We want a palm-sized, spider-style remote-control quadcopter for the online shop: a cheap indoor toy that stands on its own legs. Plan on 100,000 a year. Most returns on toys like this are crash damage, so a customer should be able to change a propeller by hand, and a motor without soldering, from spares we post out. The battery must stay out of reach without a tool. Pilots also need to tell front from rear at a glance.

It should fit in 105 x 105 x 45 mm and weigh no more than 25 g. It runs at 3.7 V, and I'd like 0.11 hours of flight (a bit over six and a half minutes) at an average of 4.8 W, with enough lift left on a low battery to climb. It has to work with two things we already ship: the 2.4 GHz handset, out to 50 m, and the USB charging lead, which has the charger built in, gives 0.3 A and ends in a 2.0 x 0.6 mm DC plug. Half an hour on that lead should give most of another flight. Bumping into a wall mustn't stop the blades. Standing on a level floor, it should take a 15 N push on top, about what a hard landing does. It will also fall off tables, so I'd like it to fly on after a 0.75 m drop.

For making it we have the usual toy-trade network: sheet-metal stamping, electronics assembly, die casting, plastic moulding of most kinds, foam and film converters, rubber, wire forming, printing and packing, plus catalogue suppliers for motors, batteries, connectors and screws. Keep the piece count and the hand work low.

## Design

## What 25 grams has to do

The craft has to lift itself, land hard and hit walls. I design for 22 g, which is what the pieces add up to, an estimate until one is weighed. The average power allows 3.7 V x 0.15 Ah / 4.8 W = 0.116 h from a 150 mAh cell, just over the 0.11 h asked. A bigger cell would add mass, so I stay at 150 mAh.

The 15 N push, not flight, is what I size the frame for. Shared evenly it puts 3.75 N on each leg, while a quarter of the weight in hover is only 0.05 N.

## Rotors below the body

The first choice is whether the propellers turn above the arms or below them. Beside the dome, a 37 mm propeller would need its motor about 36.5 mm from the centre to clear the 33 mm body by 1.5 mm. It would also need guards as well as legs. That fits the size limit, but it takes longer arms and more plastic.

With the motors hanging shaft down, the discs run 4 mm in under the tub, about 6 mm below its floor, and the motors sit 31 mm out. The legs then stand around the propellers and carry the guard, which is needed here too. The price is that the hubs end only 2.2 mm above the floor.

Neighbouring motors are 44 mm apart, which leaves almost 7 mm between discs. A 30 mm propeller would make a smaller craft, but ideal hover power rises as diameter falls: 37/30 is 23% more. I keep 37 mm.

## Motor and propeller

Each propeller is pressed straight onto a 6 x 14 mm coreless brushed motor, with no gears to strip. Hover needs an estimated 0.22 mN m at 28,000 rpm. The motor gives 0.69 mN m per ampere, so at the 1.85 A it draws when stalled (3.7 V / 2.0 ohm) it has about 1.28 mN m. Full throttle should lift 35 g at 3.7 V and 31 g at 3.4 V, about 1.4 times the weight. Those lift figures need testing. Two bronze bushes inside the motor carry the shaft.

The propellers are injection-moulded PP, which bends in a knock. Blades are mostly 0.8 mm thick with a 0.3 mm trailing edge. The shaft seats on the floor of a 3.9 mm deep bore, so lift pushes the propeller on, and three small lands grip the shaft. It should pull off at about 7 N.

Diagonal neighbours turn the same way, so there are two hands and two moulds. Each runs in white for the front and orange for the rear. A pip under each clockwise blade matches a pip under the arms that take it, so a customer can fit a spare correctly.

## One frame from tub to toes

Using the circuit board as the airframe would save a moulding. It would need a board about 50 mm square instead of one 30 mm across, and a broken arm would scrap the electronics. Separate legs could be replaced singly, but they add four pieces and four joints. I mould tub, arms, motor sleeves, legs and guard as one ABS frame and accept that a broken prong or hoop costs a frame.

Each arm is a U, 5 mm wide and 4.8 mm deep, open upward so the motor leads are laid in, not threaded. At its root the push gives 3.75 N x 32 mm / 10.8 mm³ = 11 MPa.

The prongs are the weaker place. They are 2.1 x 1.8 mm, and with the push spread over twelve toes a side prong sees 1.25 N x 15 mm / 0.77 mm³ = 24 MPa near the knuckle. ABS yields at around 40 MPa.

The prongs alone would leave gaps of almost 40 mm between neighbouring legs, through which a chair leg or a cable reaches the blades. A hoop, 1.2 x 1.4 mm, therefore runs round all four discs at blade height, about 2 mm outside their tips. It passes through the middle of each prong, so the mould needs no slide for it, and it adds about 0.45 g. It also ties the legs together under a push, which the sums above leave out.

The mould parts at the seam, 23.5 mm above the floor, and follows the centre lines of the legs. The tub's walls are 1.1 mm with 0.8 degrees of draft. Only the small windows in the arm gussets need side pins.

## Holding a motor that must come out

Glue would hold the motors but would rule out posted spares. Each sleeve is 6.1 mm with four sharp ribs. They guide the 6 mm can and crush only on its last 3.5 mm, where they stand at 5.88 mm. Lift pushes the can up against a shoulder. The hole in that shoulder is 5.2 mm, so the motor's plug passes up through it. The can shows 4.2 mm below the sleeve to pull on. I estimate 25 to 40 N to remove it.

## Cell, board and wires

The cell lies in the tub under the board. Above the board it would take the room that the plugs and leads need. Ribs locate it, with a foam pad below and another behind. An insulating film covers it, and 1.4 mm remains up to the board for swelling, with a 1 mm soft pad in that space. The board is smooth over the cell.

The board is 0.8 mm FR4. Flats on its edge leave 1.9 mm to the tub wall for the leads to rise. Motors and cell use keyed plugs pressed in from above. A motor's plug is rated 2 A against 1.85 A at stall. A full cell's 4.2 V would drive 2.1 A, over that rating, so how soon the controller must cut a blocked motor is still to be worked out from the plug's heating. The cell's two positive ways carry 5 A, less than the 7.4 A of four stalled motors, so the controller starts them at half duty and cuts them if one stays blocked.

The slide switch carries only 0.3 A, so it drives a transistor that feeds the motors. The charge socket reaches the cell only with the switch off. The aerial is a quarter-wave wire curled under the plastic dome.

## A dome that closes everything

A solid dome with a 1 mm wall would weigh about 1.7 g (1,660 mm² of surface). A lattice is lighter and lets the lamps show. All 48 windows run along the mould's pull, so they need no slides. The same ABS moulding covers the arms and caps the motors.

Two screws from below clamp the board and keep the cell behind a tool. A hook at each motor cap holds the ends down. It bends 0.35 mm over 4.8 mm, a strain of 1.5 x 0.9 x 0.35 / 4.8² = 2%. A notch over the charge socket lets the shell on only one way round.

## Building and repairing it

Motors go up into the frame first, plugs leading. The padded cell follows, then the finished board, the motor plugs and the cell's plug last. The shell snaps on, two screws go in, and the propellers are pressed on from below. A motor change means one propeller, two screws, four hooks and one plug.

## Check against the brief

- **Size:** met, 91.3 x 91.3 x 39.5 mm over the toes and dome, against 105 x 105 x 45 mm.
- **Mass:** met on the estimate of 22 g, against 25 g. Longer legs will add to it, so the new frame is to be weighed, and lift and flight time redone.
- **Flight time and power:** 0.116 h at 4.8 W on paper. The guard's 0.45 g raises hover power by about 3%, which leaves 0.112 h, and another 0.3 g would use up the rest. Longer legs may well add more than that, so as much must come off the mouldings elsewhere, or the cell must grow within the 25 g. Then it is to be tested with them on, and with aged cells.
- **Climb on a low battery:** to be tested.
- **Charging:** 0.3 A for half an hour is 150 mAh at most. I expect about four fifths of a charge; to be tested. The socket is the size for the lead's 2.0 x 0.6 mm plug.
- **Range of 50 m:** to be tested. That the radio speaks the existing handset's protocol isn't shown; the buyer has still to be asked for it.
- **Walls:** to be tested. A flat wall meets the toes or the hoop at least 3 mm before the discs, and the hoop keeps thin objects from getting in between the prongs. But the prongs that carry it pass the blade tips at only about 1.5 mm and flex in a bump, so how hard a bump they stand before they touch the blades is to be worked out for the new legs, and tested. The hoop itself is weakest midway between two legs, where a push of 2 N already gives 2 N x 40 mm / (8 x 0.25 mm³) = 40 MPa, at which ABS yields. It needs a thicker section there, with its mass counted, before release. How fast the craft can then hit a chair leg there is to be tested too. Fingers can still reach in from above and below, so what a blade does to one is to be tested too.
- **15 N push:** 24 MPa if all toes share it; to be tested, dome included. One leg taking it all would break, so the new legs are to be sized for an uneven share.
- **0.75 m drop:** missed. Above roughly 0.2 m I expect the legs to flex past the 2.2 mm under the hubs, and the shafts take the blow. Propellers and motors are therefore the wear parts. Before release the frame needs longer, stronger legs in a tougher, springier plastic. The 45 mm height leaves them at most 7.7 mm to flex, so a level fall at 25 g (0.184 J) ends at about 2 x 0.184 J / 7.7 mm = 48 N, three times the 15 N push. Legs thick enough for that must also bend 7.7 mm without breaking, so their length, section and plastic have still to be worked out together. Whether they then take it, or a fall on one leg, is to be tested with the guard on. The model doesn't have these legs yet: it still has the shorter, weaker ABS ones.
- **Spares:** propellers come off by hand and motors without soldering. Both pull forces are to be tested, the motor's in the frame's new plastic.
- **Battery behind a tool:** met, by two screws.
- **Front and rear:** met, by propeller colour, with blue lamps in front and red behind.
- **Piece count and hand work:** two shell mouldings and four propellers are all the plastic to mould, but five plugs are still pressed in by hand; assembly time is to be tested.
- **Cost:** not costed. Moulds, bought parts and hand work are still to be priced at 100,000 a year, and the number of moulds and cavities for that output worked out.

The open lattice also lets in dust and water, which I accept for an indoor toy.

design.py (build123d, millimetres) builds the pieces and their assembly, and ends with product, the parts list, where each made piece names the folder of its shop programs. Its other words: bodies: what moves as one, the first standing still; joins: how the copies of a body hold; joints: a tree, each at 0 in the pose drawn; holds_by: the pair that keeps a setting, or hand, or load; stops: copies that meet at the end of a range; cables: drawn only; order: each copy with the way it comes from, and how far; show: about six seconds of the product at work; carries: the load of its use; yearly: how many are made in a year; spec: the ratings, loads, sizes and flows of such a product; drives: what moves each axis; balances: it walks, flies, swims or balances.

FILE: design.py
"""The white propellers are the front and lie toward -y; left and right are the aircraft's own.
A limb is drawn along +x from the body's axis and then turned to its place."""
import functools
import math

from build123d import *


# Both shells
shell_wall = 1
wall = 1.1  # the frame's, so that its drafted walls stay over the 0.9 that ABS fills
draft, bore_draft = 0.8, 0.6
seam_z = 23.5
body_r = 16.5
arm_angles = (45, 135, 225, 315)
play = 0.1

# Tub
tub_z = 12.6
tub_edge_r, floor_edge_r = 1.4, 0.4
floor_z = tub_z + wall
gate_d, gate_dimple = 1.5, 0.45  # where the sprue is taken off the tub's underside
room_r = body_r - wall
post_x, post_d, well_d = 11.4, 4.8, 2.9  # hollow screw posts beside the cell
screw_hole_d, cell_play = 1.5, 0.45
bay_l, cell_stop_w, cell_stop_h = 25.2, 8, 4.5  # a rib at each end of the cell's bay, which takes a pack of 17.5 x 24.5 and its pad
bearer_l, pier_w = 15.6, 1.3  # the board lies on the middle of the side ribs, and on a pier at each end of the front rib

# Arms
arm_w, arm_z, arm_edge_r, arm_root = 5, 18.7, 1.7, 14.6
gusset_r, gusset_end = 4.2, 25.9
gusset_window, gusset_window_r = ((22.6, 20.7), (26, 17.6), (26, 20.7)), 0.4
channel_w, channel_end = 2.4, 27  # for the motor's leads
comb_x, comb_gap = 19, 1.2  # a slotted rib holds the pair of leads down in the channel
pip_d, pip_h, arm_pip_x, blade_pip_x = 1.2, 0.25, 20, 5  # a pip under each clockwise blade, and under the arms that take them
cover_t, cover_edge_r = 1, 0.6
spine_w = 1.8
spine_top = ((15, 25.8), (21, 25), (27, 25))

# Pods
motor_r = 31
pod_d, pod_z, pod_top, crown_r = 8.6, 12.6, 27.2, 3.2
crown_hole_d = 2.8
pod_rib_angles, pod_rib_w, pod_rib_h, pod_rib_from = (45, 135, 225, 315), 1.2, 0.15, 2.2
vent_angles, vent_w, vent_from, vent_z = (0, 90, 180, 270), (0.8, 2.4), 2.35, 24.6
sleeve_d, sleeve_lead_in, shoulder_d = 6.1, 0.2, 5.2  # the motor's plug passes up through the shoulder that stops its can
grip_d, grip_l, grip_w, grip_flank = 5.88, 3.5, 0.03, 20  # four sharp ribs guide the 6 mm can, and crush on its last 3.5 mm
sill_z, sill_w = 21.8, 2  # the motor's leads leave the pod over this sill

# Snap hook on the outer side of each pod's cap, across the can from the leads; it catches under the stem's roof
catch_x, catch_z, slot_w = 35.4, 18.8, 1.4
hook_x, hook_w, hook_t, hook_tip_t, hook_z, barb = 35.25, 1.2, 0.9, 0.55, 17.6, 0.35  # a fingernail above the stem presses it free
barb_z = catch_z - play

# Claws
stem_d, stem_x, stem_z, stem_bend_r, stem_arc = 4.4, 34.3, 19.4, 7.2, 58
stem_core_w, stem_core_x, stem_roof = 1.6, (36.6, 39.8), 1.3  # the stem is cored from below
knuckle_x, knuckle_z, knuckle_back, crotch_r = 41.5, 15.3, 2, 1
prong_w, prong_t, prong_edge_r = 2.1, 1.8, 0.85
prongs = ((0, 3, 6.6), (77, 6.3, 9), (-77, 6.3, 9))  # heading, level length, radius of the knee
knee_arc, shin_r = 68, 32
toe_d, toe_l, toe_z, toe_taper, heel_r = 2.2, 1.1, 0.9, 5, 0.6

# Guard: a hoop round all four discs
hoop_side, hoop_corner_r, hoop_z = 86, 20.4, 5.2  # its centre line runs through the middle of the prongs, at the height of the blades
hoop_w, hoop_h, hoop_edge_r = 1.2, 1.4, 0.5

# Dome
dome_h = 16
dome_z = seam_z + dome_h - body_r
dome_room_r = body_r - shell_wall
tab_w, tab_t, tab_l, tab_angle = 2, 0.8, 0.7, 29.5  # eight tabs centre the dome in the tub
ledge = ((15.2, 26.5), (16.5, 25.3))  # radius and height: the lowest windows end on a ledge that falls outward
window_corner_r = 0.15
lintel_w, lintel_rise = 6.7, 2  # the two windows over the charge socket end higher
windows = (  # one eighth of the lattice in plan; the rear repeats the front
    ((0.8, 2.6), (4.3, 6.1), (0.8, 6.1)),
    ((0.8, 7.8), (3.6, 7.8), (0.8, 9.3)),
    ((2.0, 10.7), (4.6, 9.3), (3.7, 11.6)),
    ((0.8, 12.7), (3.1, 13.5), (1.8, 16.8), (0.8, 16.8)),
    ((7.0, 8.4), (11.6, 13.0), (5.7, 11.9)),
    ((5.0, 13.9), (8.6, 14.7), (3.6, 16.8)),
)
boss_d, pilot_d, pilot_l = 2.6, 0.95, 4.8  # for the 1.2 mm thread-forming screws
screw_d, screw_l, screw_head_d, screw_head_h = 1.2, 6, 2.3, 1

# Motor: 0614 coreless with a 0.8 mm shaft
can_d, can_l, can_z = 6, 14, 8.4
shaft_d, shaft_out = 0.8, 4.6
can_top = can_z + can_l

# Propeller
hub_d, hub_l, hub_top, nose_r = 3.4, 5.5, 7.7, 1.2
bore_d, land_d, land_l = 0.83, 0.75, 2.2  # three crush lands at the bore's floor grip the motor's 0.8 mm shaft
bore_l = hub_top - (can_z - shaft_out)  # the shaft seats on the bore's floor, which takes the thrust
blade_drop, blade_droop = 2.0, 0.04  # the root lies below the hub's face, and the blade sinks toward its tip
blade_pitch, blade_edge_t, blade_nose = 20, 0.3, 0.25  # the nose takes that share of the chord
blade_rows = (
    (0.8, 2.4, 1.2), (2.4, 2.7, 1.05), (4.2, 3.2, 0.9), (6.1, 4.1, 0.8), (8.2, 5, 0.8), (10.3, 5.7, 0.8), (12.4, 6.2, 0.8),
    (14.3, 6.2, 0.8), (15.9, 5.8, 0.8), (17.1, 4.9, 0.8), (17.9, 3.6, 0.8), (18.3, 2.3, 0.7), (18.5, 0.8, 0.45))
blade_most_angle = 35

# Rotor: the arm's angle, the hand seen from above, the propeller's colour, and how its blades stand
rotors = {"front left": (315, "CCW", "White", 52), "front right": (225, "CW", "White", -40),
          "rear left": (45, "CW", "Orange", -64), "rear right": (135, "CCW", "Orange", -56)}

# Cell, its pads and its film
cell_w, cell_l, cell_h, cell_edge_r = 17, 22, 7, 1.2  # the pouch
guard_w, guard_l, guard_h = 16, 2, 5  # its protection circuit, taped to the front end
cell_y = guard_l / 2
pad_w, pad_l, pad_t, top_pad_t = 14, 18, 0.5, 1
end_pad_w, end_pad_h, end_pad_z = 10, 4, 17.7  # between the pouch and the rear rib
film_t, sheet_corner_r = 0.1, 1.5
cell_z = floor_z + pad_t
cell_top = cell_z + cell_h
swell_room = 1.4  # over the film, for 0.2 of tolerance and a tenth of swelling; the board is smooth on this side

# Flight board
board_r, board_flat, board_t, board_corner_r = 15.1, 13.5, 0.8, 0.6  # flats toward the arms and the front pass the leads and the dome's tabs
board_z = cell_top + film_t + swell_room
board_top = board_z + board_t
tongue_w, tongue_y, tongue_play = 9.6, 15.9, 0.25
aerial_pad, aerial_r, aerial_z = (3.1, -1.9), 3.8, 33.5  # a quarter wave of wire, curled under the dome

# Molex Pico-EZmate: 78171 sockets on the board, and keyed 78172 plugs on the leads that are pressed in from above
way_pitch, motor_ways, cell_ways = 1.2, 2, 4
header_r, cell_plug_angle = 10.6, 270  # the sockets stand on a circle, one at each arm and the cell's in front; their leads leave toward the axis
header_ends, header_h, header_side, header_wall, header_floor = (-2.5, 2), 1.4, 1.5, 0.55, 0.25
plug_h, plug_play, plug_key, plug_barb = 1.3, 0.03, 0.5, 0.3
plug_lead_z = board_top + header_floor + plug_h / 2
motor_lead_d, cell_lead_d = 0.6, 0.7  # 30 and 28 AWG

# PCM12 slide switch under the board's tongue, and on it the socket for the charging lead's 2.0 x 0.6 mm DC plug
switch_w, switch_l, switch_h, switch_y = 6.7, 2.6, 1.4, 14
switch_peg_d, switch_peg_pitch = 0.9, 3
switch_tab_w, switch_tab_l, switch_tab_t, switch_tab_pitch = 0.5, 0.4, 0.15, 2.2
switch_pads_w = 8.3  # over the solder joints of its four tabs, which the tub's notch clears
knob_w, knob_l, knob_h, switch_travel = 1.3, 1.55, 0.8, 1.5
slider_w, slider_l = 3, 1.5
socket_w, socket_l, socket_h, socket_play = 4, 7, 3, 0.15
socket_y, socket_bore_d, socket_pin_d = 12.7, 2.1, 0.5  # its mouth is flush with the dome
socket_tab_w, socket_tab_l, socket_tab_t, socket_tab_pitch = 0.9, 1, 0.2, 3.4

LOW = (Align.CENTER, Align.CENTER, Align.MIN)
HIGH = (Align.CENTER, Align.CENTER, Align.MAX)


def lean(height, angle=draft):
    """How far a drafted face moves over that height."""
    return height * math.tan(math.radians(angle))


def turned(angle, x, y, z=0.0):
    """A point of the limb along +x, on the limb at that angle."""
    c, s = math.cos(math.radians(angle)), math.sin(math.radians(angle))
    return (x * c - y * s, x * s + y * c, z)


def around(angles):
    return Locations(*(Rot(0, 0, a) for a in angles))


# ---------------------------------------------------------------- lower frame

def arm():
    """An arm's U section, which curves down into a gusset at the pod."""
    end_x = motor_r - 2
    with BuildPart() as p:
        with BuildSketch(Plane.XZ):
            with BuildLine():
                start, last = (gusset_end - gusset_r, arm_z), (gusset_end, arm_z - gusset_r)
                Polyline(last, (gusset_end, pod_z), (end_x, pod_z), (end_x, seam_z), (arm_root, seam_z), (arm_root, arm_z), start)
                RadiusArc(start, last, gusset_r)
            make_face()
        extrude(amount=arm_w / 2, both=True)
        with BuildSketch(Plane.YZ):
            with Locations((0, seam_z + 1)):
                Trapezoid(arm_w + 2 * lean(1), seam_z, 90 - draft, rotation=180, align=(Align.CENTER, Align.MIN))
        extrude(amount=2 * motor_r, mode=Mode.INTERSECT)
        belly = [e for e in p.edges() if abs(e.center().Y) > 1 and pod_z + 0.01 < e.center().Z < seam_z - 1 and arm_root + 1 < e.center().X < end_x - 0.3]
        fillet(belly, arm_edge_r)
    return p.part


@functools.cache
def channel():
    """The leads' way, open from above: over the pod's sill, along the arm and through the comb."""
    floor = arm_z + wall
    with BuildPart() as p:
        with BuildSketch(Plane.XY.offset(seam_z)):
            with Locations((arm_root, 0)):
                Rectangle(channel_end - arm_root, channel_w, align=(Align.MIN, Align.CENTER))
        extrude(amount=floor - seam_z, taper=draft)
        fillet(p.edges().group_by(Axis.Z)[0].filter_by(Axis.X), floor_edge_r)
        with BuildSketch(Plane.XY.offset(seam_z)):
            with Locations((comb_x, 0)), GridLocations(0, comb_gap + 2 * lean(seam_z - floor) + wall, 1, 2):
                Rectangle(shell_wall, wall)
        extrude(amount=floor - seam_z - 0.1, taper=-draft, mode=Mode.SUBTRACT)
        with BuildSketch(Plane.XY.offset(seam_z)):
            with Locations((channel_end - 1, 0)):
                Rectangle(motor_r - channel_end - 1, sill_w, align=(Align.MIN, Align.CENTER))
        extrude(amount=sill_z - seam_z, taper=draft)
    return p.part


@functools.cache
def gusset_opening():
    """The three-cornered window across a gusset."""
    with BuildPart() as p:
        with BuildSketch(Plane.XZ.offset(arm_w / 2 + 0.2)) as s:
            Polygon(*gusset_window, align=None)
            fillet(s.vertices(), gusset_window_r)
        extrude(amount=-arm_w - 0.4, taper=-bore_draft)
    return p.part


def pod_outline(proud):
    """Half section of a pod about its own axis; proud gives that of its ribs."""
    r = pod_d / 2
    with BuildSketch(Plane.XZ) as s:
        with BuildLine():
            shoulder, top = (r + proud - 0.01, pod_top - crown_r), (r - crown_r, pod_top + proud / 2)
            Polyline(top, (0, top[1]), (0, pod_z), (r - lean(seam_z - pod_z) + proud / 2, pod_z), (r + proud, seam_z), shoulder)
            RadiusArc(top, shoulder, crown_r + proud)
        make_face()
    return s.sketch


def pod(keep):
    """A pod with its ribs, parted at the seam: the sleeve below it, or the cap above."""
    sleeve, rib = pod_outline(0), pod_outline(pod_rib_h)
    with BuildPart() as p:
        with BuildSketch(Plane.XY.offset(seam_z)):
            for angle in pod_rib_angles[:2]:
                Rectangle(2 * pod_d, pod_rib_w, rotation=angle)
        extrude(amount=seam_z - pod_z + 1, both=True, taper=draft)
        revolve(rib, axis=Axis.Z, mode=Mode.INTERSECT)
        with Locations((0, 0, vent_z)):
            Cone(pod_rib_from - 0.05, pod_rib_from + 0.05, pod_top - seam_z, align=LOW, mode=Mode.SUBTRACT)
        revolve(sleeve, axis=Axis.Z)
        split(bisect_by=Plane.XY.offset(seam_z), keep=keep)
    return p.part


def crush_rib():
    """Its crest leads in, runs along the can, and steps in to grip it; it yields before the sleeve does. Its flanks have draft."""
    back, grip_z = sleeve_d / 2 + 0.3, can_top - grip_l
    rows = ((pod_z + 0.4, sleeve_d / 2 + 0.03), (pod_z + 1.5, can_d / 2), (grip_z - 0.5, can_d / 2), (grip_z, grip_d / 2), (can_top + 0.2, grip_d / 2))
    with BuildPart() as p:
        for z, crest in rows:
            with BuildSketch(Plane.XY.offset(z)):
                width = grip_w + lean(z - rows[0][0], bore_draft)
                root_w = width + 2 * lean(back - crest, grip_flank)
                Polygon((crest, -width / 2), (back, -root_w / 2), (back, root_w / 2), (crest, width / 2), align=None)
        loft(ruled=True)
    return p.part


@functools.cache
def motor_room():
    """The sleeve's bore with its lead-in, its ribs and the shoulder at its top."""
    r, shoulder_r, rib = sleeve_d / 2, shoulder_d / 2, crush_rib()
    with BuildPart() as p:
        with BuildSketch(Plane.XZ):
            mouth = r + lean(can_top - pod_z, bore_draft)
            Polygon((0, pod_z), (mouth + sleeve_lead_in, pod_z), (mouth, pod_z + sleeve_lead_in), (r, can_top), (shoulder_r, can_top),
                    (shoulder_r - lean(seam_z - can_top), seam_z), (0, seam_z), align=None)
        revolve(axis=Axis.Z)
        with around(pod_rib_angles):
            add(rib, mode=Mode.SUBTRACT)
    return p.part


@functools.cache
def hook_slot():
    """The hook's own slot in the pod's outer wall, open from above."""
    floor = hook_z - 0.6
    with BuildPart() as p:
        with BuildSketch(Plane.XY.offset(floor)):
            with Locations((catch_x - lean(catch_z - floor), 0)):
                Rectangle(2, slot_w, align=(Align.MAX, Align.CENTER))
        extrude(amount=seam_z - floor, taper=-draft)
    return p.part


@functools.cache
def catch_room():
    """The room for the barb under the stem's roof, open from below."""
    with BuildPart() as p:
        with BuildSketch(Plane.XY.offset(catch_z)):
            with Locations((catch_x - 0.03, 0)):
                Rectangle(2, slot_w, align=(Align.MIN, Align.CENTER))
        extrude(amount=pod_z - catch_z, taper=-bore_draft)
    return p.part


@functools.cache
def stem_core():
    with BuildPart() as p:
        with BuildSketch(Plane.XY.offset(stem_z + 2)):
            with Locations((sum(stem_core_x) / 2, 0)):
                SlotOverall(stem_core_x[1] - stem_core_x[0], stem_core_w)
        extrude(amount=-9, taper=-draft)
        with Locations((stem_x, 0, stem_z - stem_bend_r)):
            Cylinder(stem_bend_r + stem_d / 2 - stem_roof, stem_d, rotation=(90, 0, 0), mode=Mode.INTERSECT)
    return p.part


def prong_line(level, knee_r, z):
    """A prong's centre line from the knuckle down to height z: the centres of knee and shin, the shin's arc, the end."""
    a = math.radians(knee_arc)
    knee = (level, knuckle_z - knee_r)
    shin = (level - (shin_r - knee_r) * math.sin(a), knee[1] - (shin_r - knee_r) * math.cos(a))
    end = math.acos((z - shin[1]) / shin_r)
    return knee, shin, math.degrees(end) - knee_arc, (shin[0] + shin_r * math.sin(end), z)


def prong(level, knee_r):
    """Knee, shin and toe of one prong, from where it leaves the knuckle."""
    knee, shin, shin_arc, _ = prong_line(level, knee_r, -0.15)
    heel_x = prong_line(level, knee_r, toe_z)[3][0]
    knee_axis, shin_axis = (Axis((x, 0, z), (0, 1, 0)) for x, z in (knee, shin))
    with BuildPart() as p:
        with BuildSketch(Plane.YZ.offset(level)) as section:
            with Locations((0, knuckle_z)):
                RectangleRounded(prong_w, prong_t, prong_edge_r)
        revolve(axis=knee_axis, revolution_arc=knee_arc)
        revolve(section.sketch.face().rotate(knee_axis, knee_arc), axis=shin_axis, revolution_arc=shin_arc)
        fillet(p.faces().filter_by(GeomType.PLANE).sort_by(Axis.Z)[0].edges(), heel_r)
        with BuildSketch(Plane.XZ.shift_origin((heel_x, 0, toe_z))):
            with BuildLine():
                ball = CenterArc((toe_l, 0), toe_d / 2, 0, 90 + toe_taper)
                flank = ball @ 1
                Polyline(flank, (0, flank.Y - flank.X * math.tan(math.radians(toe_taper))), (0, 0), ball @ 0)
            make_face()
        revolve(axis=Axis((0, 0, toe_z), (1, 0, 0)))
        split(bisect_by=Plane.XY)
    return p.part


def stem_plane(angle):
    """The plane across the stem, that far round its bend."""
    s, c = math.sin(math.radians(angle)), math.cos(math.radians(angle))
    return Plane((stem_x + stem_bend_r * s, 0, stem_z - stem_bend_r * (1 - c)), x_dir=(-s, 0, -c), z_dir=(c, 0, -s))


@functools.cache
def claw():
    """Stem, knuckle and three prongs."""
    spokes = [(heading, level) for heading, level, _ in prongs] + [(180, knuckle_back)]
    with BuildPart() as p:
        with BuildSketch(Plane.XY.offset(knuckle_z).shift_origin((knuckle_x, 0, knuckle_z))) as star:
            for heading, level in spokes:
                Rectangle(level, prong_w, rotation=heading, align=(Align.MIN, Align.CENTER))
            fillet(star.vertices().sort_by_distance((0, 0, 0))[:4], crotch_r)
        extrude(amount=prong_t / 2, both=True)
        ends = [Vector(turned(heading, level, 0)) + (knuckle_x, 0, 0) for heading, level in spokes]
        flanks = [e for e in p.edges() if abs(e.center().Z - knuckle_z) > 0.1 and all(math.hypot(e.center().X - v.X, e.center().Y - v.Y) > 0.1 for v in ends)]
        fillet(flanks, prong_edge_r)
        for heading, level, knee_r in prongs:
            leg = prong(level, knee_r)
            with Locations(Pos(knuckle_x, 0) * Rot(0, 0, heading)):
                add(leg)
        with BuildPart():
            with BuildSketch(stem_plane(0)):
                Circle(stem_d / 2)
            revolve(axis=Axis((stem_x, 0, stem_z - stem_bend_r), (0, 1, 0)), revolution_arc=stem_arc)
            with Locations(stem_plane(stem_arc)):
                Sphere(stem_d / 2, arc_size1=0, align=LOW)
    return p.part


@functools.cache
def limb():
    """Arm, sleeve and claw."""
    beam, sleeve, leg, room = arm(), pod(Keep.BOTTOM), claw(), motor_room()
    hollows = stem_core(), catch_room(), hook_slot()
    with BuildPart() as p:
        add(beam)
        with Locations((motor_r, 0)):
            add(sleeve)
        add(leg)
        with Locations((motor_r, 0)):
            add(room, mode=Mode.SUBTRACT)
        for hollow in hollows:
            add(hollow, mode=Mode.SUBTRACT)
    return p.part


@functools.cache
def hoop():
    """The guard round the four discs; the prongs carry it."""
    with BuildPart() as p:
        with BuildSketch(Plane.XY.offset(hoop_z - hoop_h / 2)):
            for grow, mode in ((hoop_w, Mode.ADD), (-hoop_w, Mode.SUBTRACT)):
                RectangleRounded(hoop_side + grow, hoop_side + grow, hoop_corner_r + grow / 2, mode=mode)
        extrude(amount=hoop_h)
        fillet([e for e in p.edges() if abs(e.center().Z - hoop_z) > 0.1], hoop_edge_r)
    return p.part


@functools.cache
def tub_room():
    """The inside of the tub round its ribs and posts, with the notch for the switch and the board's tongue at the rear."""
    depth = board_z - floor_z
    with BuildPart() as p:
        with BuildSketch(Plane.XY.offset(seam_z)):
            Circle(room_r)
        extrude(amount=floor_z - seam_z, taper=draft)
        fillet(p.edges().group_by(Axis.Z)[0], floor_edge_r)
        with BuildPart(mode=Mode.SUBTRACT):
            with BuildSketch(Plane.XY.offset(board_z)):
                with GridLocations(cell_w + 2 * cell_play + wall, 0, 2, 1):
                    Rectangle(wall, 2 * body_r)
                with Locations((0, -(bay_l + wall) / 2)):
                    Rectangle(cell_stop_w, wall)
            extrude(amount=-depth - 0.5, taper=-draft)
            with BuildSketch(Plane.XY.offset(arm_z + wall - 0.1)):
                with GridLocations(2 * post_x, bearer_l + body_r, 2, 2):
                    Rectangle(post_x, body_r)
            extrude(amount=depth, taper=-draft, mode=Mode.SUBTRACT)
            with BuildSketch(Plane.XY.offset(floor_z + cell_stop_h)):
                with Locations((0, -bay_l / 2)):
                    Rectangle(cell_stop_w - 2 * pier_w, 4 * wall)
            extrude(amount=depth, taper=-draft, mode=Mode.SUBTRACT)
        with GridLocations(2 * post_x, 0, 2, 1):
            with Locations((0, 0, board_z)):
                Cone(post_d / 2 + lean(depth + 0.5), post_d / 2, depth + 0.5, align=HIGH, mode=Mode.SUBTRACT)
        with BuildSketch(Plane.XY.offset(floor_z + cell_stop_h)):
            with Locations((0, (bay_l + wall) / 2)):
                Rectangle(cell_stop_w, wall)
        extrude(amount=-cell_stop_h - 0.5, taper=-draft, mode=Mode.SUBTRACT)
        for width, z in ((switch_pads_w + 2 * tongue_play, board_z - switch_h - 0.2), (tongue_w + 2 * tongue_play, board_z)):
            with BuildSketch(Plane.XY.offset(z)):
                with Locations((0, body_r)):
                    Rectangle(width, 5)
            extrude(amount=seam_z - z, taper=-draft)
    return p.part


@functools.cache
def screw_well():
    """The well for a screw's head in a post, and the hole through the post's top."""
    seat = board_z - wall
    with BuildPart() as p:
        with BuildSketch(Plane.XZ):
            Polygon((0, tub_z - 1), (well_d / 2 + lean(seat - tub_z + 1), tub_z - 1), (well_d / 2, seat), (screw_hole_d / 2 + 0.02, seat),
                    (screw_hole_d / 2, board_z), (0, board_z), align=None)
        revolve(axis=Axis.Z)
    return p.part


@functools.cache
def make_lower_frame():
    leg, guard, room, way, window, well = limb(), hoop(), tub_room(), channel(), gusset_opening(), screw_well()
    with BuildPart() as p:
        with BuildSketch(Plane.XY.offset(seam_z)):
            Circle(body_r)
        extrude(amount=tub_z - seam_z, taper=draft)
        fillet(p.edges().group_by(Axis.Z)[0], tub_edge_r)
        with around(arm_angles):
            add(leg)
        add(guard)
        add(room, mode=Mode.SUBTRACT)
        with around(arm_angles):
            add(way, mode=Mode.SUBTRACT)
            add(window, mode=Mode.SUBTRACT)
        with GridLocations(2 * post_x, 0, 2, 1):
            add(well, mode=Mode.SUBTRACT)
        with Locations((0, 0, tub_z)):
            Cone(gate_d / 2, 0, gate_dimple, align=LOW, mode=Mode.SUBTRACT)
        with around([angle for angle, hand, _, _ in rotors.values() if hand == "CW"]), Locations((arm_pip_x, 0, arm_z - pip_h)):
            Cone(pip_d / 2 - 0.1, pip_d / 2 + 0.1, 2 * pip_h, align=LOW)
    return p.part


# ---------------------------------------------------------------- upper shell

def under_dome(r):
    """Height of the dome's inside at that distance from its axis."""
    return dome_z + math.sqrt(max(dome_room_r ** 2 - r * r, 0))


@functools.cache
def dome_room():
    """The inside of the dome, with the notch that cradles the charge socket; the shell goes on only this way round."""
    with BuildPart() as p:
        with Locations((0, 0, dome_z)):
            Sphere(dome_room_r, arc_size1=0, align=LOW)
        with BuildSketch(Plane.XY.offset(board_top + socket_h + socket_play)):
            with Locations((0, room_r)):
                Rectangle(socket_w + 2 * socket_play, 4)
        extrude(amount=-socket_h - 2 * socket_play, taper=-draft)
    return p.part


@functools.cache
def dome_tab():
    """A rib behind one of the lattice's bars; it reaches down into the tub."""
    outer, foot = room_r - play, seam_z - tab_l
    with BuildPart() as p:
        with BuildSketch(Plane.XZ):
            inner = outer - tab_t
            top = under_dome(inner) + tab_t
            Polygon((inner + lean(tab_l), foot), (outer - 0.3, foot), (outer - 0.02, foot + 0.4), (outer, seam_z), (dome_room_r + 0.3, seam_z),
                    (dome_room_r, seam_z + 3), (inner - lean(top - seam_z), top), align=None)
        extrude(amount=tab_w, both=True)
        with BuildSketch(Plane.YZ):
            with Locations((0, top)):
                Trapezoid(tab_w, top - foot, 90 - draft, rotation=180, align=(Align.CENTER, Align.MIN))
        extrude(amount=body_r, mode=Mode.INTERSECT)
    return p.part


@functools.cache
def lattice():
    """All 48 windows, drawn along the mould's pull."""
    with BuildPart() as p:
        for corners in windows:
            z = max(under_dome(max(math.hypot(*c) for c in corners)) - 0.3, ledge[1][1] - 0.5)
            with BuildSketch(Plane.XY.offset(z)) as window:
                Polygon(*corners, align=None)
                fillet(window.vertices(), window_corner_r)
            extrude(amount=seam_z + dome_h + 1 - z, dir=(0, 0, 1), taper=-draft)
        mirror(about=Plane.YZ)
        quarter = p.part
        with around((90, 180, 270)):
            add(quarter)
        (r0, z0), (r1, z1) = ledge
        with Locations((0, 0, (z0 + z1) / 2)):
            Cone(2 * r1 - r0, 2 * r0 - r1, 3 * (z0 - z1), mode=Mode.SUBTRACT)
        with BuildSketch(Plane.YZ):
            Polygon((2 * r0 - r1, seam_z), (2 * r1 - r0, seam_z), (2 * r1 - r0, 2 * z1 - z0 + lintel_rise), (2 * r0 - r1, 2 * z0 - z1 + lintel_rise), align=None)
        extrude(amount=lintel_w / 2, both=True, mode=Mode.SUBTRACT)
    return p.part


@functools.cache
def cap_room():
    """The inside of a pod's cap, and the hole in its crown."""
    r, hole_r = pod_d / 2 - shell_wall, crown_hole_d / 2
    with BuildPart() as p:
        with BuildSketch(Plane.XZ):
            with BuildLine():
                spring, crown = (r - 0.01, pod_top - crown_r), (hole_r, pod_top - shell_wall - 0.05)
                Polyline(crown, (hole_r - lean(2), pod_top + pod_rib_h), (0, pod_top + pod_rib_h), (0, seam_z), (r, seam_z), spring)
                RadiusArc(crown, spring, crown_r - shell_wall)
            make_face()
        revolve(axis=Axis.Z)
    return p.part


def cap_vents():
    """Four vents between a cap's ribs."""
    near, far, (inner, outer) = crown_hole_d / 2 + 0.2, pod_d / 2 + 0.2, vent_w
    with BuildPart() as p:
        for angle in vent_angles:
            with BuildSketch(Plane.XY.offset(vent_z).rotated((0, 0, angle))):
                Polygon((near, -inner / 2), (far, -outer / 2), (far, outer / 2), (near, inner / 2), align=None)
            extrude(amount=pod_top + 1 - vent_z, taper=-draft)
        with Locations((0, 0, seam_z)):
            Cone(vent_from + lean(pod_top - seam_z), vent_from - lean(1), pod_top + 1 - seam_z, align=LOW, mode=Mode.SUBTRACT)
    return p.part


def hook():
    """A springy arm with a square barb and a ramp that leads it in."""
    heel, tip = hook_x + lean(seam_z - barb_z), hook_x - 0.1
    with BuildPart() as p:
        with BuildSketch(Plane.XZ):
            Polygon((hook_x - hook_t, seam_z), (heel - hook_t, barb_z), (tip - hook_tip_t, hook_z), (tip, hook_z), (catch_x + barb, barb_z - 0.15),
                    (catch_x + barb, barb_z), (heel, barb_z), (hook_x, seam_z), align=None)
        extrude(amount=hook_w, both=True)
        with BuildSketch(Plane.YZ):
            with Locations((0, seam_z)):
                Trapezoid(hook_w, seam_z - hook_z + 1, 90 - bore_draft, rotation=180, align=(Align.CENTER, Align.MIN))
        extrude(amount=2 * motor_r, mode=Mode.INTERSECT)
    return p.part


@functools.cache
def arm_cover():
    """The strip that closes an arm's channel, with its spine, the pod's cap and the hook."""
    cap, room, vents, catch = pod(Keep.TOP), cap_room(), cap_vents(), hook()
    with BuildPart() as p:
        with BuildSketch(Plane.XY.offset(seam_z)):
            with Locations((arm_root, 0)):
                Rectangle(motor_r - 2 - arm_root, arm_w, align=(Align.MIN, Align.CENTER))
        extrude(amount=cover_t, taper=draft)
        fillet(p.edges().filter_by(Axis.X).group_by(Axis.Z)[-1], cover_edge_r)
        with BuildPart() as spine:
            with BuildSketch(Plane.XZ):
                with BuildLine():
                    ThreePointArc(*spine_top)
                    Polyline(spine_top[0], (spine_top[0][0], seam_z + 0.2), (spine_top[2][0], seam_z + 0.2), spine_top[2])
                make_face()
            extrude(amount=spine_w / 2, both=True)
            fillet(spine.edges().filter_by(GeomType.CIRCLE), cover_edge_r)
        with Locations((motor_r, 0)):
            add(cap)
            add(room, mode=Mode.SUBTRACT)
            add(vents, mode=Mode.SUBTRACT)
        add(catch)
    return p.part


@functools.cache
def boss():
    """A screw boss that hangs from one of the lattice's stars and clamps the board."""
    height = under_dome(post_x - boss_d / 2) + 0.5 - board_top
    with BuildPart() as p:
        with Locations((post_x, 0, board_top)):
            Cone(boss_d / 2, boss_d / 2 + lean(height, bore_draft), height, align=LOW)
            Cone(pilot_d / 2, pilot_d / 2 - lean(pilot_l, bore_draft), pilot_l, align=LOW, mode=Mode.SUBTRACT)
            Cone(pilot_d / 2 + 0.2, pilot_d / 2 - 0.1, 0.45, align=LOW, mode=Mode.SUBTRACT)
        with Locations((0, 0, dome_z)):
            Sphere(body_r - shell_wall / 2, rotation=(0, 0, 90), mode=Mode.INTERSECT)
    return p.part


@functools.cache
def make_upper_shell():
    cover, room, holes, post, tab = arm_cover(), dome_room(), lattice(), boss(), dome_tab()
    with BuildPart() as p:
        with BuildSketch(Plane.XZ):
            with BuildLine():
                rim, top = (math.sqrt(body_r ** 2 - (seam_z - dome_z) ** 2), seam_z), (0, seam_z + dome_h)
                Polyline(top, (0, seam_z), rim)
                RadiusArc(top, rim, body_r)
            make_face()
        revolve(axis=Axis.Z)
        add(holes, mode=Mode.SUBTRACT)
        with around(arm_angles):
            add(cover)
        add(room, mode=Mode.SUBTRACT)
        with around((0, 180)):
            add(post)
        with around([a + side * tab_angle for a in (0, 90, 180, 270) for side in (1, -1)]):
            add(tab)
    return p.part


# ---------------------------------------------------------------- propellers

def blade_slope(radius):
    """Rise across the chord, from the blade's pitch."""
    return min(blade_pitch / (2 * math.pi * radius), math.tan(math.radians(blade_most_angle)))


def blade_level(radius):
    return -blade_drop - blade_droop * radius


def blade_section(radius, chord, thickness):
    """A flat-bottomed aerofoil; the round nose is toward +y and up, and the arched back falls to a thin trailing edge."""
    slope, points = blade_slope(radius), []
    for k in range(24):
        t = math.radians(90 + 15 * k)
        aft, side = (1 - math.cos(t)) / 2, math.sin(t)
        edge = math.copysign(blade_edge_t / 2 * abs(round(side, 6)) ** 0.4, side)
        nose, tail = max(1 - aft / blade_nose, 0), max(aft - blade_nose, 0) / (1 - blade_nose)
        back = (thickness - blade_edge_t) * math.sqrt(1 - nose ** 2) * (1 - tail ** 4) * (side > 0)
        y = (0.5 - aft) * chord
        points.append((radius, y, y * slope + (edge + back) * math.hypot(1, slope) + blade_level(radius)))
    return Face(Wire([Edge.make_spline(points, periodic=True, parameters=list(range(25)))]))


@functools.cache
def make_propeller_ccw():
    """Turns anticlockwise seen from above; z = 0 is the hub's face toward the motor."""
    with BuildPart() as blade:
        loft([blade_section(*row) for row in blade_rows])
    with BuildPart() as p:
        with BuildSketch(Plane.YZ) as hub:
            r = hub_d / 2
            Polygon((0, -hub_l), (r - lean(hub_l - blade_drop), -hub_l), (r, -blade_drop), (r - lean(blade_drop), 0), (0, 0), align=None)
            fillet(hub.vertices().group_by(Axis.Y)[0].sort_by(Axis.X)[-1], nose_r)
        revolve(axis=Axis.Z)
        with around((0, 180)):
            add(blade.part)
        Cylinder(bore_d / 2, bore_l - land_l, align=HIGH, mode=Mode.SUBTRACT)
        with BuildSketch():
            Circle(bore_d / 2)
            RegularPolygon(land_d / 2, 3, major_radius=False, mode=Mode.INTERSECT)
        extrude(amount=-bore_l, mode=Mode.SUBTRACT)
        Cone(land_d / 2 - 0.1, bore_d / 2 + 0.2, 0.5, align=HIGH, mode=Mode.SUBTRACT)
    return p.part


@functools.cache
def make_propeller_cw():
    other = make_propeller_ccw()
    with BuildPart() as p:
        add(other)
        mirror(about=Plane.XZ, mode=Mode.REPLACE)
        with around((0, 180)), Locations(Pos(blade_pip_x, 0, blade_level(blade_pip_x)) * Rot(-math.degrees(math.atan(blade_slope(blade_pip_x))), 0, 0)):
            Cone(pip_d / 2 - 0.35, pip_d / 2, pip_h + blade_edge_t / 2, align=HIGH)
    return p.part


# ---------------------------------------------------------------- board, pads, film

@functools.cache
def board_outline():
    with BuildSketch() as s:
        Circle(board_r)
        with around((*arm_angles, cell_plug_angle)), Locations((board_flat, 0)):
            Rectangle(board_r, board_r, align=(Align.MIN, Align.CENTER), mode=Mode.SUBTRACT)
        Rectangle(tongue_w, tongue_y, align=(Align.CENTER, Align.MIN))
        fillet([v for v in s.vertices() if v.Y > board_flat], board_corner_r)
    return s.sketch


def make_flight_board():
    outline = board_outline()
    with BuildPart() as p:
        with BuildSketch():
            add(outline)
            with GridLocations(2 * post_x, 0, 2, 1):
                Circle(screw_hole_d / 2, mode=Mode.SUBTRACT)
            with Locations((0, switch_y)), GridLocations(switch_peg_pitch, 0, 2, 1):
                Circle(switch_peg_d / 2, mode=Mode.SUBTRACT)
        extrude(amount=board_t)
    return p.part


def make_cell_pad():
    with BuildPart() as p:
        with BuildSketch():
            RectangleRounded(pad_w, pad_l, sheet_corner_r)
        extrude(amount=pad_t)
    return p.part


def make_top_pad():
    with BuildPart() as p:
        with BuildSketch():
            RectangleRounded(pad_w, pad_l, sheet_corner_r)
        extrude(amount=top_pad_t)
    return p.part


def make_end_pad():
    with BuildPart() as p:
        with BuildSketch():
            RectangleRounded(end_pad_w, end_pad_h, sheet_corner_r)
        extrude(amount=pad_t)
    return p.part


def make_insulator():
    with BuildPart() as p:
        with BuildSketch():
            RectangleRounded(cell_w, cell_l, sheet_corner_r)
        extrude(amount=film_t)
    return p.part


# ---------------------------------------------------------------- bought parts

def make_motor():
    """Can, end cap, and the sleeve with its magnet and two bronze bushes; z = 0 is the can's shaft end."""
    r, bush = can_d / 2, shaft_d / 2 + 0.02
    with BuildPart() as p:
        with BuildSketch(Plane.XZ) as s:
            Polygon((bush, 0), (r, 0), (r, can_l), (0, can_l), (0, can_l - 0.8), (r - 0.3, can_l - 0.8), (r - 0.3, 0.4), (1.2, 0.4), (1.2, 1.8),  # can and end cap
                    (2.05, 1.8), (2.05, 10), (bush, 10), (bush, 8.8), (0.7, 8.8), (0.7, 1.2), (bush, 1.2), align=None)  # magnet, sleeve, bushes
            fillet(s.vertices().group_by(Axis.X)[-1], 0.2)
        revolve(axis=Axis.Z)
    return p.part


def make_rotor():
    """Shaft, commutator hub and cup winding."""
    r, tail = shaft_d / 2, can_l - 0.82
    with BuildPart() as p:
        with BuildSketch(Plane.XZ):
            Polygon((0, -shaft_out), (r - 0.1, -shaft_out), (r, 0.2 - shaft_out), (r, 10.2), (2.2, 10.2), (2.2, 1), (2.55, 1), (2.55, 11.2),
                    (0.75, 11.2), (0.75, 12.8), (r, 12.8), (r, tail), (0, tail), align=None)
        revolve(axis=Axis.Z)
    return p.part


def make_cell():
    """Foil pouch, with its protection circuit under tape at the -y end."""
    with BuildPart() as p:
        Box(cell_w, cell_l, cell_h, align=LOW)
        fillet(p.edges(), cell_edge_r)
        with Locations((0, -cell_l / 2 - guard_l, cell_h / 2)):
            Box(guard_w, guard_l + cell_edge_r, guard_h, align=(Align.CENTER, Align.MIN, Align.CENTER))
    return p.part


def make_switch():
    with BuildPart() as p:
        Box(switch_w, switch_l, switch_h, align=LOW)
        with GridLocations(0, switch_tab_pitch, 1, 2):
            Box(switch_w + 2 * switch_tab_w, switch_tab_l, switch_tab_t, align=LOW)
        with Locations((0, 0, switch_h / 2)):
            Box(slider_w + switch_travel, slider_l + 0.06, knob_h + 0.06, mode=Mode.SUBTRACT)
            Box(knob_w + switch_travel + 0.1, switch_l, knob_h + 0.06, align=(Align.CENTER, Align.MIN, Align.CENTER), mode=Mode.SUBTRACT)
        with GridLocations(switch_peg_pitch, 0, 2, 1):
            Cylinder(switch_peg_d / 2 - 0.05, 0.5, align=HIGH)
    return p.part


def make_switch_slider():
    with BuildPart() as p:
        Box(slider_w, slider_l, knob_h)
        Box(knob_w, switch_l / 2 + knob_l, knob_h, align=(Align.CENTER, Align.MIN, Align.CENTER))
        chamfer(p.edges().filter_by(Axis.Z).group_by(Axis.Y)[-1], 0.2)
    return p.part


def make_charge_socket():
    """DC jack on four solder tabs, with its mouth toward +y."""
    with BuildPart() as p:
        Box(socket_w, socket_l, socket_h, align=LOW)
        with GridLocations(0, socket_tab_pitch, 1, 2):
            Box(socket_w + 2 * socket_tab_w, socket_tab_l, socket_tab_t, align=LOW)
        with Locations(Location((0, socket_l / 2, socket_h / 2), (-90, 0, 0))):
            CounterSinkHole(socket_bore_d / 2, socket_bore_d / 2 + 0.2, socket_l - 0.8, 90)
        with Locations(Location((0, -socket_l / 2, socket_h / 2), (-90, 0, 0))):
            Cylinder(socket_pin_d / 2, socket_l - 1, align=LOW)
    return p.part


def header_w(ways):
    return (ways - 1) * way_pitch + 2 * header_side


def plug_body(ways, gap):
    """A plug's housing with the key on one corner and a barb on each side; with a gap, the room for it in its socket."""
    width, mouth, back = header_w(ways) - 2 * header_wall, header_ends[0], header_ends[1] - header_wall
    with BuildPart() as p:
        with BuildSketch(Plane.XY.offset(header_floor)) as s:
            with Locations((mouth, 0)):
                Rectangle(back - mouth + gap, width + 2 * gap, align=(Align.MIN, Align.CENTER))
            chamfer(s.vertices().group_by(Axis.X)[-1].sort_by(Axis.Y)[-1], plug_key)
        extrude(amount=plug_h)
        with BuildSketch(Plane.YZ.offset(mouth + 1.5)):
            with Locations((0, header_floor + 0.6 + gap)):
                Trapezoid(width + 2 * (plug_barb + 2 * gap), 0.5, 55, rotation=180, align=(Align.CENTER, Align.MIN))
        extrude(amount=0.6 + gap, both=True)
    return p.part


def header(ways):
    """A board socket, open above and toward -x."""
    room = plug_body(ways, plug_play)
    with BuildPart() as p:
        with Locations((header_ends[0], 0)):
            Box(header_ends[1] - header_ends[0], header_w(ways), header_h, align=(Align.MIN, Align.CENTER, Align.MIN))
        add(room, mode=Mode.SUBTRACT)
    return p.part


def make_motor_socket():
    return header(motor_ways)


def make_motor_plug():
    return plug_body(motor_ways, 0)


def make_cell_socket():
    return header(cell_ways)


def make_cell_plug():
    return plug_body(cell_ways, 0)


def make_screw():
    with BuildPart() as p:
        with BuildSketch(Plane.XZ) as s:
            Polygon((0, -screw_l), (0.1, -screw_l), (screw_d / 2, 1 - screw_l), (screw_d / 2, 0), (screw_head_d / 2, 0),
                    (screw_head_d / 2, screw_head_h), (0, screw_head_h), align=None)
            fillet(s.vertices().group_by(Axis.X)[-1].sort_by(Axis.Y)[-1], 0.45)
        revolve(axis=Axis.Z)
        with Locations((0, 0, screw_head_h)), around((0, 90)):
            Box(1.3, 0.3, 0.6, align=HIGH, mode=Mode.SUBTRACT)
    return p.part


# ---------------------------------------------------------------- assembly

propeller_names = {name: f"{colour} propeller {hand}-1" for name, (_, hand, colour, _) in rotors.items()}
motor_numbers = {name: f"{hand}-{1 if name.startswith('front') else 2}" for name, (_, hand, _, _) in rotors.items()}


def on_rotor(name, z):
    angle, _, _, blade_angle = rotors[name]
    return Location(turned(angle, motor_r, 0, z), (0, 0, blade_angle))


def on_board(angle):
    """The place of the socket that lies toward that angle."""
    return Location(turned(angle, header_r, 0, board_top), (0, 0, angle))


def lead(angle, d, colour, way):
    """A lead that runs toward the axis at that angle; each row is x, y, z and its slope in degrees, from level and inward."""
    return {"d": d, "finish": f"{colour} plastic", "through": [
        ["frame", turned(angle, x, y, z), turned(angle, -math.cos(math.radians(slope)), 0, math.sin(math.radians(slope)))] for x, y, z, slope in way]}


def slack_loop(y, rise_x, top, swing):
    """Up past the board's edge, in a loop of slack under the dome, and into the plug from the axis' side."""
    mouth, r = header_r + header_ends[0], (top - plug_lead_z) / 2
    return [(rise_x, y, top - 3.6, 90), (rise_x - 3.6, y + swing / 2, top, 0), (mouth - 0.3, y + swing, top, 0), (mouth - 0.3 - r, y + swing / 2, top - r, -90),
            (mouth - 0.3, y, plug_lead_z, 180), (mouth + 0.2, y, plug_lead_z, 180)]


def motor_lead(angle, side, colour):
    """From the motor's end cap over the sill, along the channel and through the comb to its plug."""
    y, low = side * motor_lead_d / 2, 21.2
    way = [(motor_r + 1, y, can_top, 90), (motor_r - 0.9, y, can_top + 1.9, 0), (motor_r - 2, y, can_top + 1.55, -35), (channel_end - 1, y, low + 0.6, -35),
           (channel_end - 3, y, low, 0), (comb_x, y, low, 0), (16.4, y, low, 0), (14.4, y, low + 2, 90)]
    return lead(angle, motor_lead_d, colour, way + slack_loop(side * way_pitch / 2, 14.4, 29.8 + 0.3 * side, 0.8 * side))


def cell_lead(place, colour):
    """From the protection circuit over the front rib and up past the board's front flat to its plug."""
    y, front, z = (place - (cell_ways - 1) / 2) * way_pitch, cell_l / 2 + guard_l - cell_y, cell_z + 5.2
    way = [(front, y, z, 180), (front + 2.4, y, z + 2.4, 90)]
    return lead(cell_plug_angle, cell_lead_d, colour, way + slack_loop(y, front + 2.4, 29.4, 0.3 * y))

if __name__ == "__main__":
    ccw, cw, motor, rotor, screw = make_propeller_ccw(), make_propeller_cw(), make_motor(), make_rotor(), make_screw()
    socket, plug = make_motor_socket(), make_motor_plug()
    assembly = Compound(children=[
        Location() * make_lower_frame(),  # Lower frame-1
        Location() * make_upper_shell(),  # Upper shell-1
        *[on_rotor(name, can_z) * motor for name in ("front left", "rear right")],  # Motor CCW
        *[on_rotor(name, can_z) * motor for name in ("front right", "rear left")],  # Motor CW
        *[on_rotor(name, can_z) * rotor for name in ("front left", "rear right")],  # Rotor CCW
        *[on_rotor(name, can_z) * rotor for name in ("front right", "rear left")],  # Rotor CW
        on_rotor("front left", hub_top) * ccw,  # White propeller CCW-1
        on_rotor("front right", hub_top) * cw,  # White propeller CW-1
        on_rotor("rear left", hub_top) * cw,  # Orange propeller CW-1
        on_rotor("rear right", hub_top) * ccw,  # Orange propeller CCW-1
        Location((0, cell_y, floor_z)) * make_cell_pad(),  # Cell pad-1
        Location((0, cell_y, cell_z)) * make_cell(),  # Cell-1
        Location((0, cell_y + cell_l / 2, end_pad_z), (-90, 0, 0)) * make_end_pad(),  # End pad-1
        Location((0, cell_y, cell_top)) * make_insulator(),  # Insulator-1
        Location((0, cell_y, cell_top + film_t)) * make_top_pad(),  # Top pad-1
        Location((0, 0, board_z)) * make_flight_board(),  # Flight board-1
        Location((0, switch_y, board_z), (0, 180, 0)) * make_switch(),  # Power switch-1
        Location((switch_travel / 2, switch_y, board_z - switch_h / 2)) * make_switch_slider(),  # Switch slider-1
        Location((0, socket_y, board_top)) * make_charge_socket(),  # Charge socket-1
        *[on_board(angle) * socket for angle in arm_angles],  # Motor socket
        *[on_board(angle) * plug for angle in arm_angles],  # Motor plug
        on_board(cell_plug_angle) * make_cell_socket(),  # Cell socket-1
        on_board(cell_plug_angle) * make_cell_plug(),  # Cell plug-1
        *[Location((x, 0, board_z - wall), (180, 0, 0)) * screw for x in (-post_x, post_x)],  # Screw
    ])

green = "#c2f52a plastic"  # both shells are of tinted, translucent ABS
white, orange = "#f0f0ec plastic", "#ff7a3c plastic"
motor_volts, motor_ohms, motor_rpm = 3.7, 2.0, 50000  # the winding, and the speed without load
motor_name = f"coreless motor 0614, {motor_volts} V, {motor_ohms} ohm, {motor_rpm} rpm, 0.55 A running, 0.8 mm shaft, {{}} seen from the lead end"
switch_name = "slide switch PCM12, 0.3 A"
lead_colours = {"CW": ("red", "blue"), "CCW": ("white", "black")}
plug_pairs = [*((f"Motor socket-{n}", f"Motor plug-{n}") for n in (1, 2, 3, 4)), ("Cell socket-1", "Cell plug-1")]

product = {
    "name": "Spider nano quadcopter",
    "yearly": 100000,
    "pieces": {
        "Lower frame": {"folder": "lower_frame", "material": "ABS", "finish": green},
        "Upper shell": {"folder": "upper_shell", "material": "ABS", "finish": green},
        "White propeller CCW": {"folder": "propeller_ccw", "material": "PP", "finish": white},
        "White propeller CW": {"folder": "propeller_cw", "material": "PP", "finish": white},
        "Orange propeller CCW": {"folder": "propeller_ccw", "material": "PP", "finish": orange},
        "Orange propeller CW": {"folder": "propeller_cw", "material": "PP", "finish": orange},
        "Flight board": {"folder": "flight_board", "material": "FR4", "finish": "green plastic"},
        "Cell pad": {"folder": "cell_pad", "material": "foam", "finish": "black plastic"},
        "Top pad": {"folder": "top_pad", "material": "foam", "finish": "black plastic"},
        "End pad": {"folder": "end_pad", "material": "foam", "finish": "black plastic"},
        "Insulator": {"folder": "insulator", "material": "PET", "finish": "clear"},
        **{f"Motor {hand}": {"bought": motor_name.format(hand), "material": "steel", "finish": "nickel", "grams": 1.35} for hand in lead_colours},
        **{f"Rotor {hand}": {"bought": motor_name.format(hand), "material": "steel", "finish": "steel", "grams": 0.3} for hand in lead_colours},
        "Cell": {"bought": "lithium polymer cell 701722, 3.7 V 150 mAh, 25C and 50C in bursts, 2C charge, with protection circuit that cuts at 4.28 V, 2.75 V and 8 A",
                 "finish": "aluminium", "grams": 4.3},
        "Power switch": {"bought": switch_name, "finish": "steel", "grams": 0.08},
        "Switch slider": {"bought": switch_name, "finish": "black plastic", "grams": 0.01},
        "Charge socket": {"bought": "DC jack socket 2.0 x 0.6 mm, surface mount, 0.5 A, 5000 matings", "finish": "black plastic", "grams": 0.15},
        "Motor socket": {"bought": "socket Molex Pico-EZmate 78171-0002, 2 ways, 1.2 mm, 2 A", "finish": "white plastic", "grams": 0.03},
        "Motor plug": {"bought": "plug Molex Pico-EZmate 78172-0002, 2 ways, crimped on the motor's leads, 2 A", "finish": "black plastic", "grams": 0.03},
        "Cell socket": {"bought": "socket Molex Pico-EZmate 78171-0004, 4 ways, 1.2 mm, 2.5 A a way", "finish": "white plastic", "grams": 0.05},
        "Cell plug": {"bought": "plug Molex Pico-EZmate 78172-0004, 4 ways, crimped on the cell's leads, 2.5 A a way", "finish": "black plastic", "grams": 0.05},
        "Screw": {"bought": f"TAPPING {screw_d}x{screw_l}"},
    },
    "bodies": {
        "frame": ["Lower frame-1"],
        **{f"{name} rotor": [f"Rotor {motor_numbers[name]}", propeller_names[name]] for name in rotors},
        "slider": ["Switch slider-1"],
    },
    "joins": [
        *[[f"Motor {motor_numbers[name]}", "Lower frame-1", "press"] for name in rotors],
        *[[f"Rotor {motor_numbers[name]}", propeller_names[name], "press"] for name in rotors],
        ["Upper shell-1", "Lower frame-1", "snap"],  # the hooks keep the pods' caps down; the two screws hold the shell
        # Pads and film are self-adhesive tapes that peel off again
        ["Cell pad-1", "Lower frame-1", "glue"], ["Cell-1", "Cell pad-1", "glue"],
        ["End pad-1", "Cell-1", "glue"], ["Insulator-1", "Cell-1", "glue"], ["Top pad-1", "Insulator-1", "glue"],
        ["Power switch-1", "Flight board-1", "solder"], ["Charge socket-1", "Flight board-1", "solder"],
        *[[socket, "Flight board-1", "solder"] for socket, _ in plug_pairs],
        *[[plug, socket, "snap"] for socket, plug in plug_pairs],
    ],
    "joints": [
        *[{"name": name, "type": "hinge", "on": "frame", "moves": f"{name} rotor", "at": turned(angle, motor_r, 0, can_z),
           "axis": [0, 0, 1 if hand == "CCW" else -1]} for name, (angle, hand, _, _) in rotors.items()],
        {"name": "power", "type": "slide", "on": "frame", "moves": "slider", "at": [0, switch_y, board_z - switch_h / 2], "axis": [-1, 0, 0],
         "range": [0, switch_travel], "holds_by": ["Power switch-1", "Switch slider-1"]},
    ],
    "stops": [{"joint": "power", "at": at, "between": ["Switch slider-1", "Power switch-1"]} for at in (0, switch_travel)],
    # Direct drive, 0.69 mN m per ampere; the peak is at stall, 1.85 A. Hover: 28,000 rpm, 0.22 mN m, 0.35 A at 2.7 V.
    # Full throttle: 36,000 rpm, 0.55 A and 35 g of lift in all at 3.7 V; 31 g when the cell has sagged to 3.4 V
    "drives": [{"joint": name, "by": [f"Motor {motor_numbers[name]}", f"Rotor {motor_numbers[name]}"],
                "rated": 0.00025, "peak": 0.00125, "speed": 6 * motor_rpm, "brake": False} for name in rotors],
    "balances": True,
    # VBAT, 3.7 V: the cell, by two red and two black leads to J1. 1.2 A in hover, 2.3 A at full throttle, 3.4 A with one propeller blocked.
    # Four motors at stall ask 7.4 A, for which the copper is laid; the controller starts them at half duty, and cuts them if one stays blocked.
    # Charge, 4.2 V, 0.3 A: the charger and its lamp sit in the plug of the USB lead, an accessory like the handset, so nothing aboard warms the cell.
    # The socket J2 reaches the cell only while the slide switch is off; four fifths go in within half an hour, and the lamp shows the end.
    # VM, 3.7 V, as VBAT: through the MOSFET Q5, which the slide switch turns on; off, it cuts motors and lamps.
    # +3V0, 3.0 V, 40 mA: VBAT through the regulator U4, which VM enables, for the controller U1, the gyro and accelerometer U2 and the radio U3.
    # Each motor, 1.85 A at stall: plus from VM, minus by its low-side MOSFET Q1 to Q4, with a flyback diode; two leads along its arm to J3 to J6.
    # Lamps: two blue LEDs in front and two red ones behind, on the board. No brakes or encoders.
    # Aerial: a quarter-wave wire under the dome, soldered to a pad on the board's top before the board goes in.
    "cables": [
        *[motor_lead(angle, side, colour) for angle, hand, _, _ in rotors.values() for side, colour in zip((1, -1), lead_colours[hand])],
        *[cell_lead(place, colour) for place, colour in enumerate(("black", "black", "red", "red"))],
        {"d": 0.5, "finish": "white plastic", "through": [
            *[["frame", [*aerial_pad, board_top + rise], [0, 0, 1]] for rise in (0, 5)],
            *[["frame", turned(angle, aerial_r, 0, aerial_z), turned(angle, 0, 1)] for angle in arm_angles]]},
    ],
    "order": [
        {"put": ["Lower frame-1"]},
        # Each motor's plug goes up through the sleeve ahead of it, and waits outside until the board is in
        *[{"put": [f"Motor {motor_numbers[name]}", f"Rotor {motor_numbers[name]}"], "from": [0, 0, -1], "travel": 25} for name in rotors],
        {"put": ["Cell pad-1"], "from": [0, 0, 1], "travel": 20},
        {"group": "cell", "steps": [
            {"put": ["Cell-1"]},
            {"put": ["Insulator-1"], "from": [0, 0, 1], "travel": 8},
            {"put": ["Top pad-1"], "from": [0, 0, 1], "travel": 8},
            {"put": ["End pad-1"], "from": [0, 1, 0], "travel": 8}]},
        {"put": ["@cell"], "from": [0, 0, 1], "travel": 20},
        {"group": "board", "steps": [
            {"put": ["Flight board-1"]},
            {"put": ["Charge socket-1", *(socket for socket, _ in plug_pairs)], "from": [0, 0, 1], "travel": 8},
            {"put": ["Power switch-1", "Switch slider-1"], "from": [0, 0, -1], "travel": 8}]},
        {"put": ["@board"], "from": [0, 0, 1], "travel": 20},
        *[{"put": [plug], "from": [0, 0, 1], "travel": 8} for _, plug in plug_pairs],  # the cell's last
        {"put": ["Upper shell-1"], "from": [0, 0, 1], "travel": 25},
        {"put": ["Screw-1", "Screw-2"], "from": [0, 0, -1], "travel": 28},
        {"put": list(propeller_names.values()), "from": [0, 0, -1], "travel": 12},
    ],
    "show": [
        {"move": {"power": switch_travel}, "seconds": 0.5},
        {"light": True, "seconds": 0.4},
        *[{"move": dict(zip(rotors, angles)), "seconds": seconds, "steady": True} for seconds, angles in (
            (0.8, (360, 360, 360, 360)), (1.2, (1800, 1800, 1800, 1800)), (0.9, (3060, 2520, 3060, 2520)),
            (0.9, (3780, 3240, 4320, 3780)), (0.9, (5040, 3960, 5040, 5040)), (0.6, (5400, 4320, 5400, 5400)))],
    ],
    "carries": [{"on": ["Upper shell-1"], "newtons": 15}],  # a landing at 1 m/s, taken as a push on the dome
    "spec": {"size": [91, 91, 41], "grams": 22, "volts": 3.7, "watts": 4.8, "run_hours": 0.11},
}
